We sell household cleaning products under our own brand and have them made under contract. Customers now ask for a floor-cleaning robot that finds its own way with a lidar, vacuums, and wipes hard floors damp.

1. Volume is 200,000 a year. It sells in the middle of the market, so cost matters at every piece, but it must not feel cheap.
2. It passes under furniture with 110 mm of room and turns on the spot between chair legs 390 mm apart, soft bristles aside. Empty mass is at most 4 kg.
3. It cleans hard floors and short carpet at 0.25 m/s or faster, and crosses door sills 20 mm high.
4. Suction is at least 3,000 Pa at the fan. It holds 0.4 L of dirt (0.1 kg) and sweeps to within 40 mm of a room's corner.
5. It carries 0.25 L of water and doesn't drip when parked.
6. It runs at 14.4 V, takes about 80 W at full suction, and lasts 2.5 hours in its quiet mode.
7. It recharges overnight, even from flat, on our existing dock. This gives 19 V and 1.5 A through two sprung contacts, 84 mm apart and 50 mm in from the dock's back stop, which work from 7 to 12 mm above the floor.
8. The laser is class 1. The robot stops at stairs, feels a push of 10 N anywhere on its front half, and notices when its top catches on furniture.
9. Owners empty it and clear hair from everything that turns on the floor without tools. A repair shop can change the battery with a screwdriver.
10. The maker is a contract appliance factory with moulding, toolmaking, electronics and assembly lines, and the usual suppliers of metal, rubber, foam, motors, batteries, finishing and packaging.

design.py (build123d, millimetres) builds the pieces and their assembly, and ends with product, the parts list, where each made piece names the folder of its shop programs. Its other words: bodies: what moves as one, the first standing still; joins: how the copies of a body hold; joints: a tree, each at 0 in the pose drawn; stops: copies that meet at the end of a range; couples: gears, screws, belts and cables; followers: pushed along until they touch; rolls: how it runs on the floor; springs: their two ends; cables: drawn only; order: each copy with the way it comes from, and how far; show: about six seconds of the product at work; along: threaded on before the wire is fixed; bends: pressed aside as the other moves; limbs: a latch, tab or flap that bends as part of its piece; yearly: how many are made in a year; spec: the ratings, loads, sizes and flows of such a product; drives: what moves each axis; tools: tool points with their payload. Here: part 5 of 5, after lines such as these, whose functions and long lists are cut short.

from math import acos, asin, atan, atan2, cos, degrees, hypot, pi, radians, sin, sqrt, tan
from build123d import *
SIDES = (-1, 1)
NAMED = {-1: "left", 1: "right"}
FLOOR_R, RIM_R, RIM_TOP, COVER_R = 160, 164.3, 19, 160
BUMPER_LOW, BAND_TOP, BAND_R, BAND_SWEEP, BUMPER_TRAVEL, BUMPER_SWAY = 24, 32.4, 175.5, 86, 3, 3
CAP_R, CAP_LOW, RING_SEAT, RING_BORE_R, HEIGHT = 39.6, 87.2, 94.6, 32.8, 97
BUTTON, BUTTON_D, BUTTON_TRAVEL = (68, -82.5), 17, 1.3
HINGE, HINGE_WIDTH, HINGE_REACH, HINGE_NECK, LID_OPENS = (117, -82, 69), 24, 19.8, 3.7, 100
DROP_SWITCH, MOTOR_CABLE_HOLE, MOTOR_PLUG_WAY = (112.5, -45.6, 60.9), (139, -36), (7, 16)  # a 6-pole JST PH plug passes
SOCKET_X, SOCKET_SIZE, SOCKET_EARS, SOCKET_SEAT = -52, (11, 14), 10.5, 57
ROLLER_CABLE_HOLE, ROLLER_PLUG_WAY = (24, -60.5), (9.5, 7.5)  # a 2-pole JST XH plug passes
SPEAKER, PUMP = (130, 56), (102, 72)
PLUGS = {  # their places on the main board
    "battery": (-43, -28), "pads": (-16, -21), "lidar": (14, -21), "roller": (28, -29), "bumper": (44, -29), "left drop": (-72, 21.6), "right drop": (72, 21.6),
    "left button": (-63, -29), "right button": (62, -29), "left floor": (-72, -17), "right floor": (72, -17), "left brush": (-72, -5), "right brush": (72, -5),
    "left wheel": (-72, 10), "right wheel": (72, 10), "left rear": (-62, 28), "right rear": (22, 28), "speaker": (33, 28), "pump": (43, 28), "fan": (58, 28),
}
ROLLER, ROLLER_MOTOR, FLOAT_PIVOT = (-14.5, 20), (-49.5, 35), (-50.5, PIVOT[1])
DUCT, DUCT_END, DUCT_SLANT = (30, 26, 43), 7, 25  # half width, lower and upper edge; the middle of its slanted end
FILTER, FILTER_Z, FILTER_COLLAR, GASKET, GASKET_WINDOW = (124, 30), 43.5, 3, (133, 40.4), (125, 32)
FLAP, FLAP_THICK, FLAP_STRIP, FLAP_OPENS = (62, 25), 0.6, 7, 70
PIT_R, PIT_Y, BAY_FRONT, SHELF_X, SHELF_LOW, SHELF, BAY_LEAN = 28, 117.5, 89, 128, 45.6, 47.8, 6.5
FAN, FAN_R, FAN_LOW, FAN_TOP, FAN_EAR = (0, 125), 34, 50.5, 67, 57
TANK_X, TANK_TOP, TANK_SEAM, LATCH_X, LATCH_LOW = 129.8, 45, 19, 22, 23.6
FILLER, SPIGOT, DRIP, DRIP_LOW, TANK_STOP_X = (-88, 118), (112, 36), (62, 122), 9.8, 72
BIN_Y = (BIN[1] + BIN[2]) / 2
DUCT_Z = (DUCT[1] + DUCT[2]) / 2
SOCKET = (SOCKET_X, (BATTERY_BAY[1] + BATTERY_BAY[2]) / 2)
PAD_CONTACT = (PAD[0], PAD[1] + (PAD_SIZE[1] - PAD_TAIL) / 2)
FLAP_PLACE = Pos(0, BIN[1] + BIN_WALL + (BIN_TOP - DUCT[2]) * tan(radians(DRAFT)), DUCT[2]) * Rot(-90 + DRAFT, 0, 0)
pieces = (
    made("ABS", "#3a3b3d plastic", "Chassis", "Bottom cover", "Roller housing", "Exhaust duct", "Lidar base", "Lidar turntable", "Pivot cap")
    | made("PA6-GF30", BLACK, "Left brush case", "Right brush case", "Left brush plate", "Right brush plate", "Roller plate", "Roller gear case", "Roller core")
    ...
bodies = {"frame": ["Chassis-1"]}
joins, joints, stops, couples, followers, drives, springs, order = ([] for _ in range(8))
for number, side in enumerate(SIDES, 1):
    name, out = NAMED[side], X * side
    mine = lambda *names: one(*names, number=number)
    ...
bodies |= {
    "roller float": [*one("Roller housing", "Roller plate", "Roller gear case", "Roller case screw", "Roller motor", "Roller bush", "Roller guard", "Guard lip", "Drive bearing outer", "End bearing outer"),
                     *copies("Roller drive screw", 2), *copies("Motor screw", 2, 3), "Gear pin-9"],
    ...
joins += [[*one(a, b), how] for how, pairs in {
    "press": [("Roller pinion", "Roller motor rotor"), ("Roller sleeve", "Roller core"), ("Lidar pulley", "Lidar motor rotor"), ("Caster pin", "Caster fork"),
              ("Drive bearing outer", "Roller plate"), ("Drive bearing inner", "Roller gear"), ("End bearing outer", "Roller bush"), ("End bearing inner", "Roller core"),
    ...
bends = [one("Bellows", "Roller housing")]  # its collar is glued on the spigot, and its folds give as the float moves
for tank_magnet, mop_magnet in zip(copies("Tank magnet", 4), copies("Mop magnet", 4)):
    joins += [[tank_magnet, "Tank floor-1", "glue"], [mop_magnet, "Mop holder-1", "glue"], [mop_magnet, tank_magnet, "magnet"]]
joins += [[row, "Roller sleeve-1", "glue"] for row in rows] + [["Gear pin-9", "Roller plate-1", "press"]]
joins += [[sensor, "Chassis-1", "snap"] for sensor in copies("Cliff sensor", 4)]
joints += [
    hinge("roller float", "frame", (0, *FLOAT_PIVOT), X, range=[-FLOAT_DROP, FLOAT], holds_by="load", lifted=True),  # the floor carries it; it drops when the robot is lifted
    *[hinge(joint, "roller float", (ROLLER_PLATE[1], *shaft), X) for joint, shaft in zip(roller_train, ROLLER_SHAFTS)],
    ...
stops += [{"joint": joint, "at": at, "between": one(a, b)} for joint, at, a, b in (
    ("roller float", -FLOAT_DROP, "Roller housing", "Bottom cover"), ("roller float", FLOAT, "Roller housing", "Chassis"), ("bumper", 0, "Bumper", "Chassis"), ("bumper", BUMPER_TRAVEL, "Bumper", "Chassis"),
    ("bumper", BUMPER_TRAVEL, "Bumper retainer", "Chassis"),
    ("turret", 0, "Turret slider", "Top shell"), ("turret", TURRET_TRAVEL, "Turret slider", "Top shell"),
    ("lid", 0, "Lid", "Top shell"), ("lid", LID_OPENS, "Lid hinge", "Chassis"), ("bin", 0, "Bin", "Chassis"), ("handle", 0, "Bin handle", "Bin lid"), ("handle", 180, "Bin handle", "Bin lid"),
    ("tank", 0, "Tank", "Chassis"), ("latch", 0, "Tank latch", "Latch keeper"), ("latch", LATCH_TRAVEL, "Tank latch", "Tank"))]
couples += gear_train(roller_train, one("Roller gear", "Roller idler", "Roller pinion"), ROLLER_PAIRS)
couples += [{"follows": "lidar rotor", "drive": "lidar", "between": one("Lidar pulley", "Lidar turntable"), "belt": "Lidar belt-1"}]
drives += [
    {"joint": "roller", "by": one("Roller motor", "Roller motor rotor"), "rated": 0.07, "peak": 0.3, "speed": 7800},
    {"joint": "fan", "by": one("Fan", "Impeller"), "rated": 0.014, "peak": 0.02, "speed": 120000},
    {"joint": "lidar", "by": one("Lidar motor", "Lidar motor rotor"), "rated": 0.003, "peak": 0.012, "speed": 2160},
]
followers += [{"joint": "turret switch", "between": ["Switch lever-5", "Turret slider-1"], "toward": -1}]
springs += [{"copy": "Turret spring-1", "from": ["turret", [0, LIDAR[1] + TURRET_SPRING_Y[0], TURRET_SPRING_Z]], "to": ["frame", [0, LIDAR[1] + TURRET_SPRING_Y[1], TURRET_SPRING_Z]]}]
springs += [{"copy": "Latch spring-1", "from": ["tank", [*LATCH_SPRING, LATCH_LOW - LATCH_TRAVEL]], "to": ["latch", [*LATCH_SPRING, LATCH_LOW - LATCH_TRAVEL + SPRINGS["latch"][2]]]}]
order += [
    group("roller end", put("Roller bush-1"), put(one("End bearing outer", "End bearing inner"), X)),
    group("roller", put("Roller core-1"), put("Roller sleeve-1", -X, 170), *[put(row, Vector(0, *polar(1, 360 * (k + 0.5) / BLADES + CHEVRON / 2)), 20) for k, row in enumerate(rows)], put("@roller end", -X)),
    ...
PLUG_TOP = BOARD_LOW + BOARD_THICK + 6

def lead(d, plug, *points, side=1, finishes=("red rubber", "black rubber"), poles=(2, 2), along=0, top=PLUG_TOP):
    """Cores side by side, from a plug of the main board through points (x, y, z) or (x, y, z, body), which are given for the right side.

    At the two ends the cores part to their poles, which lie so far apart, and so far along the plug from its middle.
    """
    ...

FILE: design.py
def lidar_lead(d, feed, back, x, *points):
    """From two of the seven poles of the lidar's plug, and in under the lidar at x."""
    along, finishes = feed + back - 8, ["red rubber", "black rubber"]
    return lead(d, "lidar", (PLUGS["lidar"][0] + along, -45.2, 65.2), *UNDER_LIDAR(x), *points,
                finishes=finishes if feed < back else finishes[::-1], poles=(2 * abs(back - feed), 2), along=along)


UNDER_LIDAR = lambda x: [(x, -48, 62.2), (x, -55, 60.4), (x, -60, 57.8), (x, -68, 56.5)]
ROUND_WELL = lambda k: [(76, 3.5 - 2 * k, 64), (88, 2.5 - 2 * k, 61.5), (97, 3 - 2 * k, 60.6), (102.5 + k, 10, 61.5 + k), (102.5 + k, 30, 62 + k)]
SERVICE_LOOP = [(122, 47, 45), (140, 46, 36), (149, 59, 31), (139, 74, 29), (122, 70, 29), (120, 54, 31), (135, 50, 39), (143, 62, 41), (133, 73, 40)]  # 130 mm spare, to plug in under the raised shell
cables = [
    *lead(1.8, "battery", (-48, -57, 66.5), (-50.5, -66, 67), (SOCKET_X + 1.5, -76, 67), (SOCKET_X, SOCKET[1] + 1.5, 65.5), (*SOCKET, 60.5), (*SOCKET, SOCKET_SEAT - 0.4), poles=(12.5, 7)),
    *lead(1.4, "pads", *UNDER_LIDAR(-17.5), (-34, -76, 56), (-39, -90, 55.5), (-39.3, -105, 55.5), (-40, -112, 52), (-42, -117, 35), (-PAD_CONTACT[0], PAD_CONTACT[1], RIM_TOP + 3), finishes=["red rubber"]),
    *lead(1.4, "pads", *UNDER_LIDAR(-15), (-27, -85, 55), (-26, -104, 55), (-23, -111.5, 52), (-14, -113.5, 42), (20, -113.5, 40), (38, -117, 31), (*PAD_CONTACT, RIM_TOP + 3), finishes=["black rubber"]),
    *lidar_lead(0.9, 1, 3, 9, (3, -78, 57.2), (-2, -84, 59.5), (-3, -87, 61.6)),
    *lidar_lead(0.8, 4, 3, 6, (-10, -79, 56.5), (-21, -82.5, 59.2)),
    *lidar_lead(0.9, 1, 2, 12, (10, -100, 56.5), (10.5, -111, 54.5), (14.2, -120, 49.5)),
    *lidar_lead(0.8, 7, 3, 14.5, (4, -98, 55), (-22, -114, 56.5), (-27, -123, 60), (-22, -122, 64), (-14, -119.5, 64.2), (-8, -121.6, 64.9)),
    *lead(1.2, "roller", (26, -56, 62.6), (24.5, -58.3, 58.5), (*ROLLER_CABLE_HOLE, 52), (25, -59, 44), (29, -53.5, 39.5, "roller float"), (36.4, ROLLER_MOTOR[0], 42, "roller float")),
    *lead(1.2, "bumper", (48, -57, 63.5), (49.5, -68, 60), (49.5, -105, 60), (44, -132, 60), (28, -144, 58), (6, -144, 60), (-6, -151, 62.3, "bumper"), (-8, -158.3, 62.5, "bumper")),
    *lead(1.4, "fan", *ROUND_WELL(0), (108, 50, 66), (107, 76, 66), (95, 93, 64), (62, 101, 64), (42, 106, 66.5), (28, 113.5, 69), (14.2, 119.5, 69.3)),
    *lead(0.9, "pump", (58, 1, 67), *ROUND_WELL(1), (107, 42, 58), (110, 53, 44), (107, 60, 32), (103.5, 64.5, 26)),
    *lead(0.9, "speaker", (50, -1, 67), *ROUND_WELL(2), (110, 41, 60), (119, 44.5, 46), (124, 45, 30), (125, 44.2, 19.9), poles=(1.5, 2), top=PLUG_TOP - 1.5),  # a JST ZH plug
    *lead(3, None, (*PUMP, 49.3), (102, 71, 55), (108, 66, 61), (115, 59, 56), (116, 57, 46), (113.5, 63, 38), (112, 72, 36), (112, 77.5, 36), finishes=["clear"]),
]

for side in SIDES:
    name = NAMED[side]
    over_wheel = lambda k: [(84, -9 + 2 * k, 62.5), (96, -8.5 + 2 * k, 60.4), (102.5 + k, -15, 60.6 + k), (104.5, -25, 61 + k), (110, -31 + k, 61.5 + k)]
    forward = lambda k: [(79 + k, -46, 62), (80 + k, -60, 58), (74, -85 - k, 56.5), (62, -103, 56), (53 - k, -112, 54)]
    cables += [
        *lead(1.2, f"{name} wheel", *over_wheel(0), (124, -33, 63.5), (134, -35, 63.5), (*MOTOR_CABLE_HOLE, 57.5), (141, -31, 48), (143, -28, 40), (143.5, -33, 34.5, f"{name} arm"), (142.9, -39.5, 36.5, f"{name} arm"), side=side),
        *lead(0.8, f"{name} drop", *over_wheel(1)[:-1], (109, -33, 63), (112.5, -38.7, 63.8), side=side),
        *lead(0.9, f"{name} floor", (78, -24, 66), *over_wheel(1.5), (128, -27, 63), (139, -21, 61), (145, -14.5, 48), (147, -12, 19.7), side=side),
        *lead(0.9, f"{name} floor", *forward(0), (51, -124, 46), (46.5, -138, 37), (45.7, -147, 28), (44.8, -149, 19.7), side=side),
        *lead(0.8, f"{name} floor", *forward(2), (47, -118, 42), (42, -125, 28), (38.5, -132, 23.4), (38, -136.6, 22.9), side=side),
        *lead(0.9, f"{name} floor", (83, -49, 62), (87, -68, 57), (98, -74, 45), (117, -68.5, 41.5), (140, -69, 45), (152, -60, 52, "bumper"), (155.8, -47.7, 53, "bumper"), side=side),
        *lead(0.9, f"{name} brush", (82, -38, 66), (82, -70, 63), (79, -100, 62.5), (80, -112, 59), side=side),
        *lead(0.8, f"{name} button", (57, -60, 64), (53, -70, 64), (51, -78, 65.5), (52, -82, 66.8), (55.5, BUTTON[1], 67), side=side),
        *lead(0.9, f"{name} rear", *([(44, -3, 68)] if side > 0 else []), *ROUND_WELL(3 if side > 0 else 0), (110, 43, 59), *SERVICE_LOOP, (129, 82, 39), (132.4, 91.1, 39.5), side=side),
    ]

product = {
    "name": "Robot vacuum and mop with lidar",
    "yearly": 200000,
    "pieces": pieces,
    "bodies": bodies,
    "joins": joins,
    "joints": joints,
    "stops": stops,
    "couples": couples,
    "followers": followers,
    "drives": drives,
    "springs": springs,
    "bends": bends,
    "limbs": [{"name": "flap", "of": "Inlet flap-1", "box": [[-FLAP[0], 0, -1], [FLAP[0], FLAP[1], 2]], "at": list((FLAP_PLACE * Pos(0, 0, FLAP_THICK)).position), "axis": [1, 0, 0], "range": [0, FLAP_OPENS]}],
    "cables": cables,
    "tools": [{"on": "Bin-1", "at": [0, BIN_Y, FILTER_Z], "payload_kg": 0.1}, {"on": "Tank-1", "at": [0, FAN[1] + 3, TANK_SEAM + 10], "payload_kg": 0.25}],
    "rolls": {"along": [0, -1, 0], "wheels": [["left wheel", "Tyre-1"], ["right wheel", "Tyre-2"], ["caster roller", "Caster roller-1"]]},
    "order": order,
    "show": [
        {"move": {"left key": BUTTON_TRAVEL}, "seconds": 0.3},
        {"move": {"left key": 0, "lidar": 360, "fan": 720}, "seconds": 0.7},
        {"move": {"roll": 400, "lidar": 1800, "left brush": 1080, "right brush": 1080, "roller": 2160, "fan": 4320}, "seconds": 3, "steady": True},
        {"move": {"bumper": BUMPER_TRAVEL}, "seconds": 0.3},
        {"move": {"roll": 320, "bumper": 0, "lidar": 2160}, "seconds": 0.7},
        {"move": {"lid": LID_OPENS}, "seconds": 1},
    ],
    "spec": {"size": [None, 350, HEIGHT], "grams": 3400, "volts": 14.4, "watts": 80, "run_hours": 2.5, "flows": [
        {"of": "air", "in": [0, DUCT_END - 1, DUCT_Z], "out": [0, BIN_Y, FILTER_Z], "open": {"flap": FLAP_OPENS}, "bore": 10},  # from the roller to the filter
        {"of": "air", "in": [0, BAY_FRONT + 3, FILTER_Z - 8], "out": [-140, 66, SHELF + 10], "bore": 6},  # from the filter through the fan
        {"of": "water", "in": [*FILLER, TANK_TOP - 15], "out": [*DRIP, DRIP_LOW + 0.5], "bore": 1},
    ]},
}
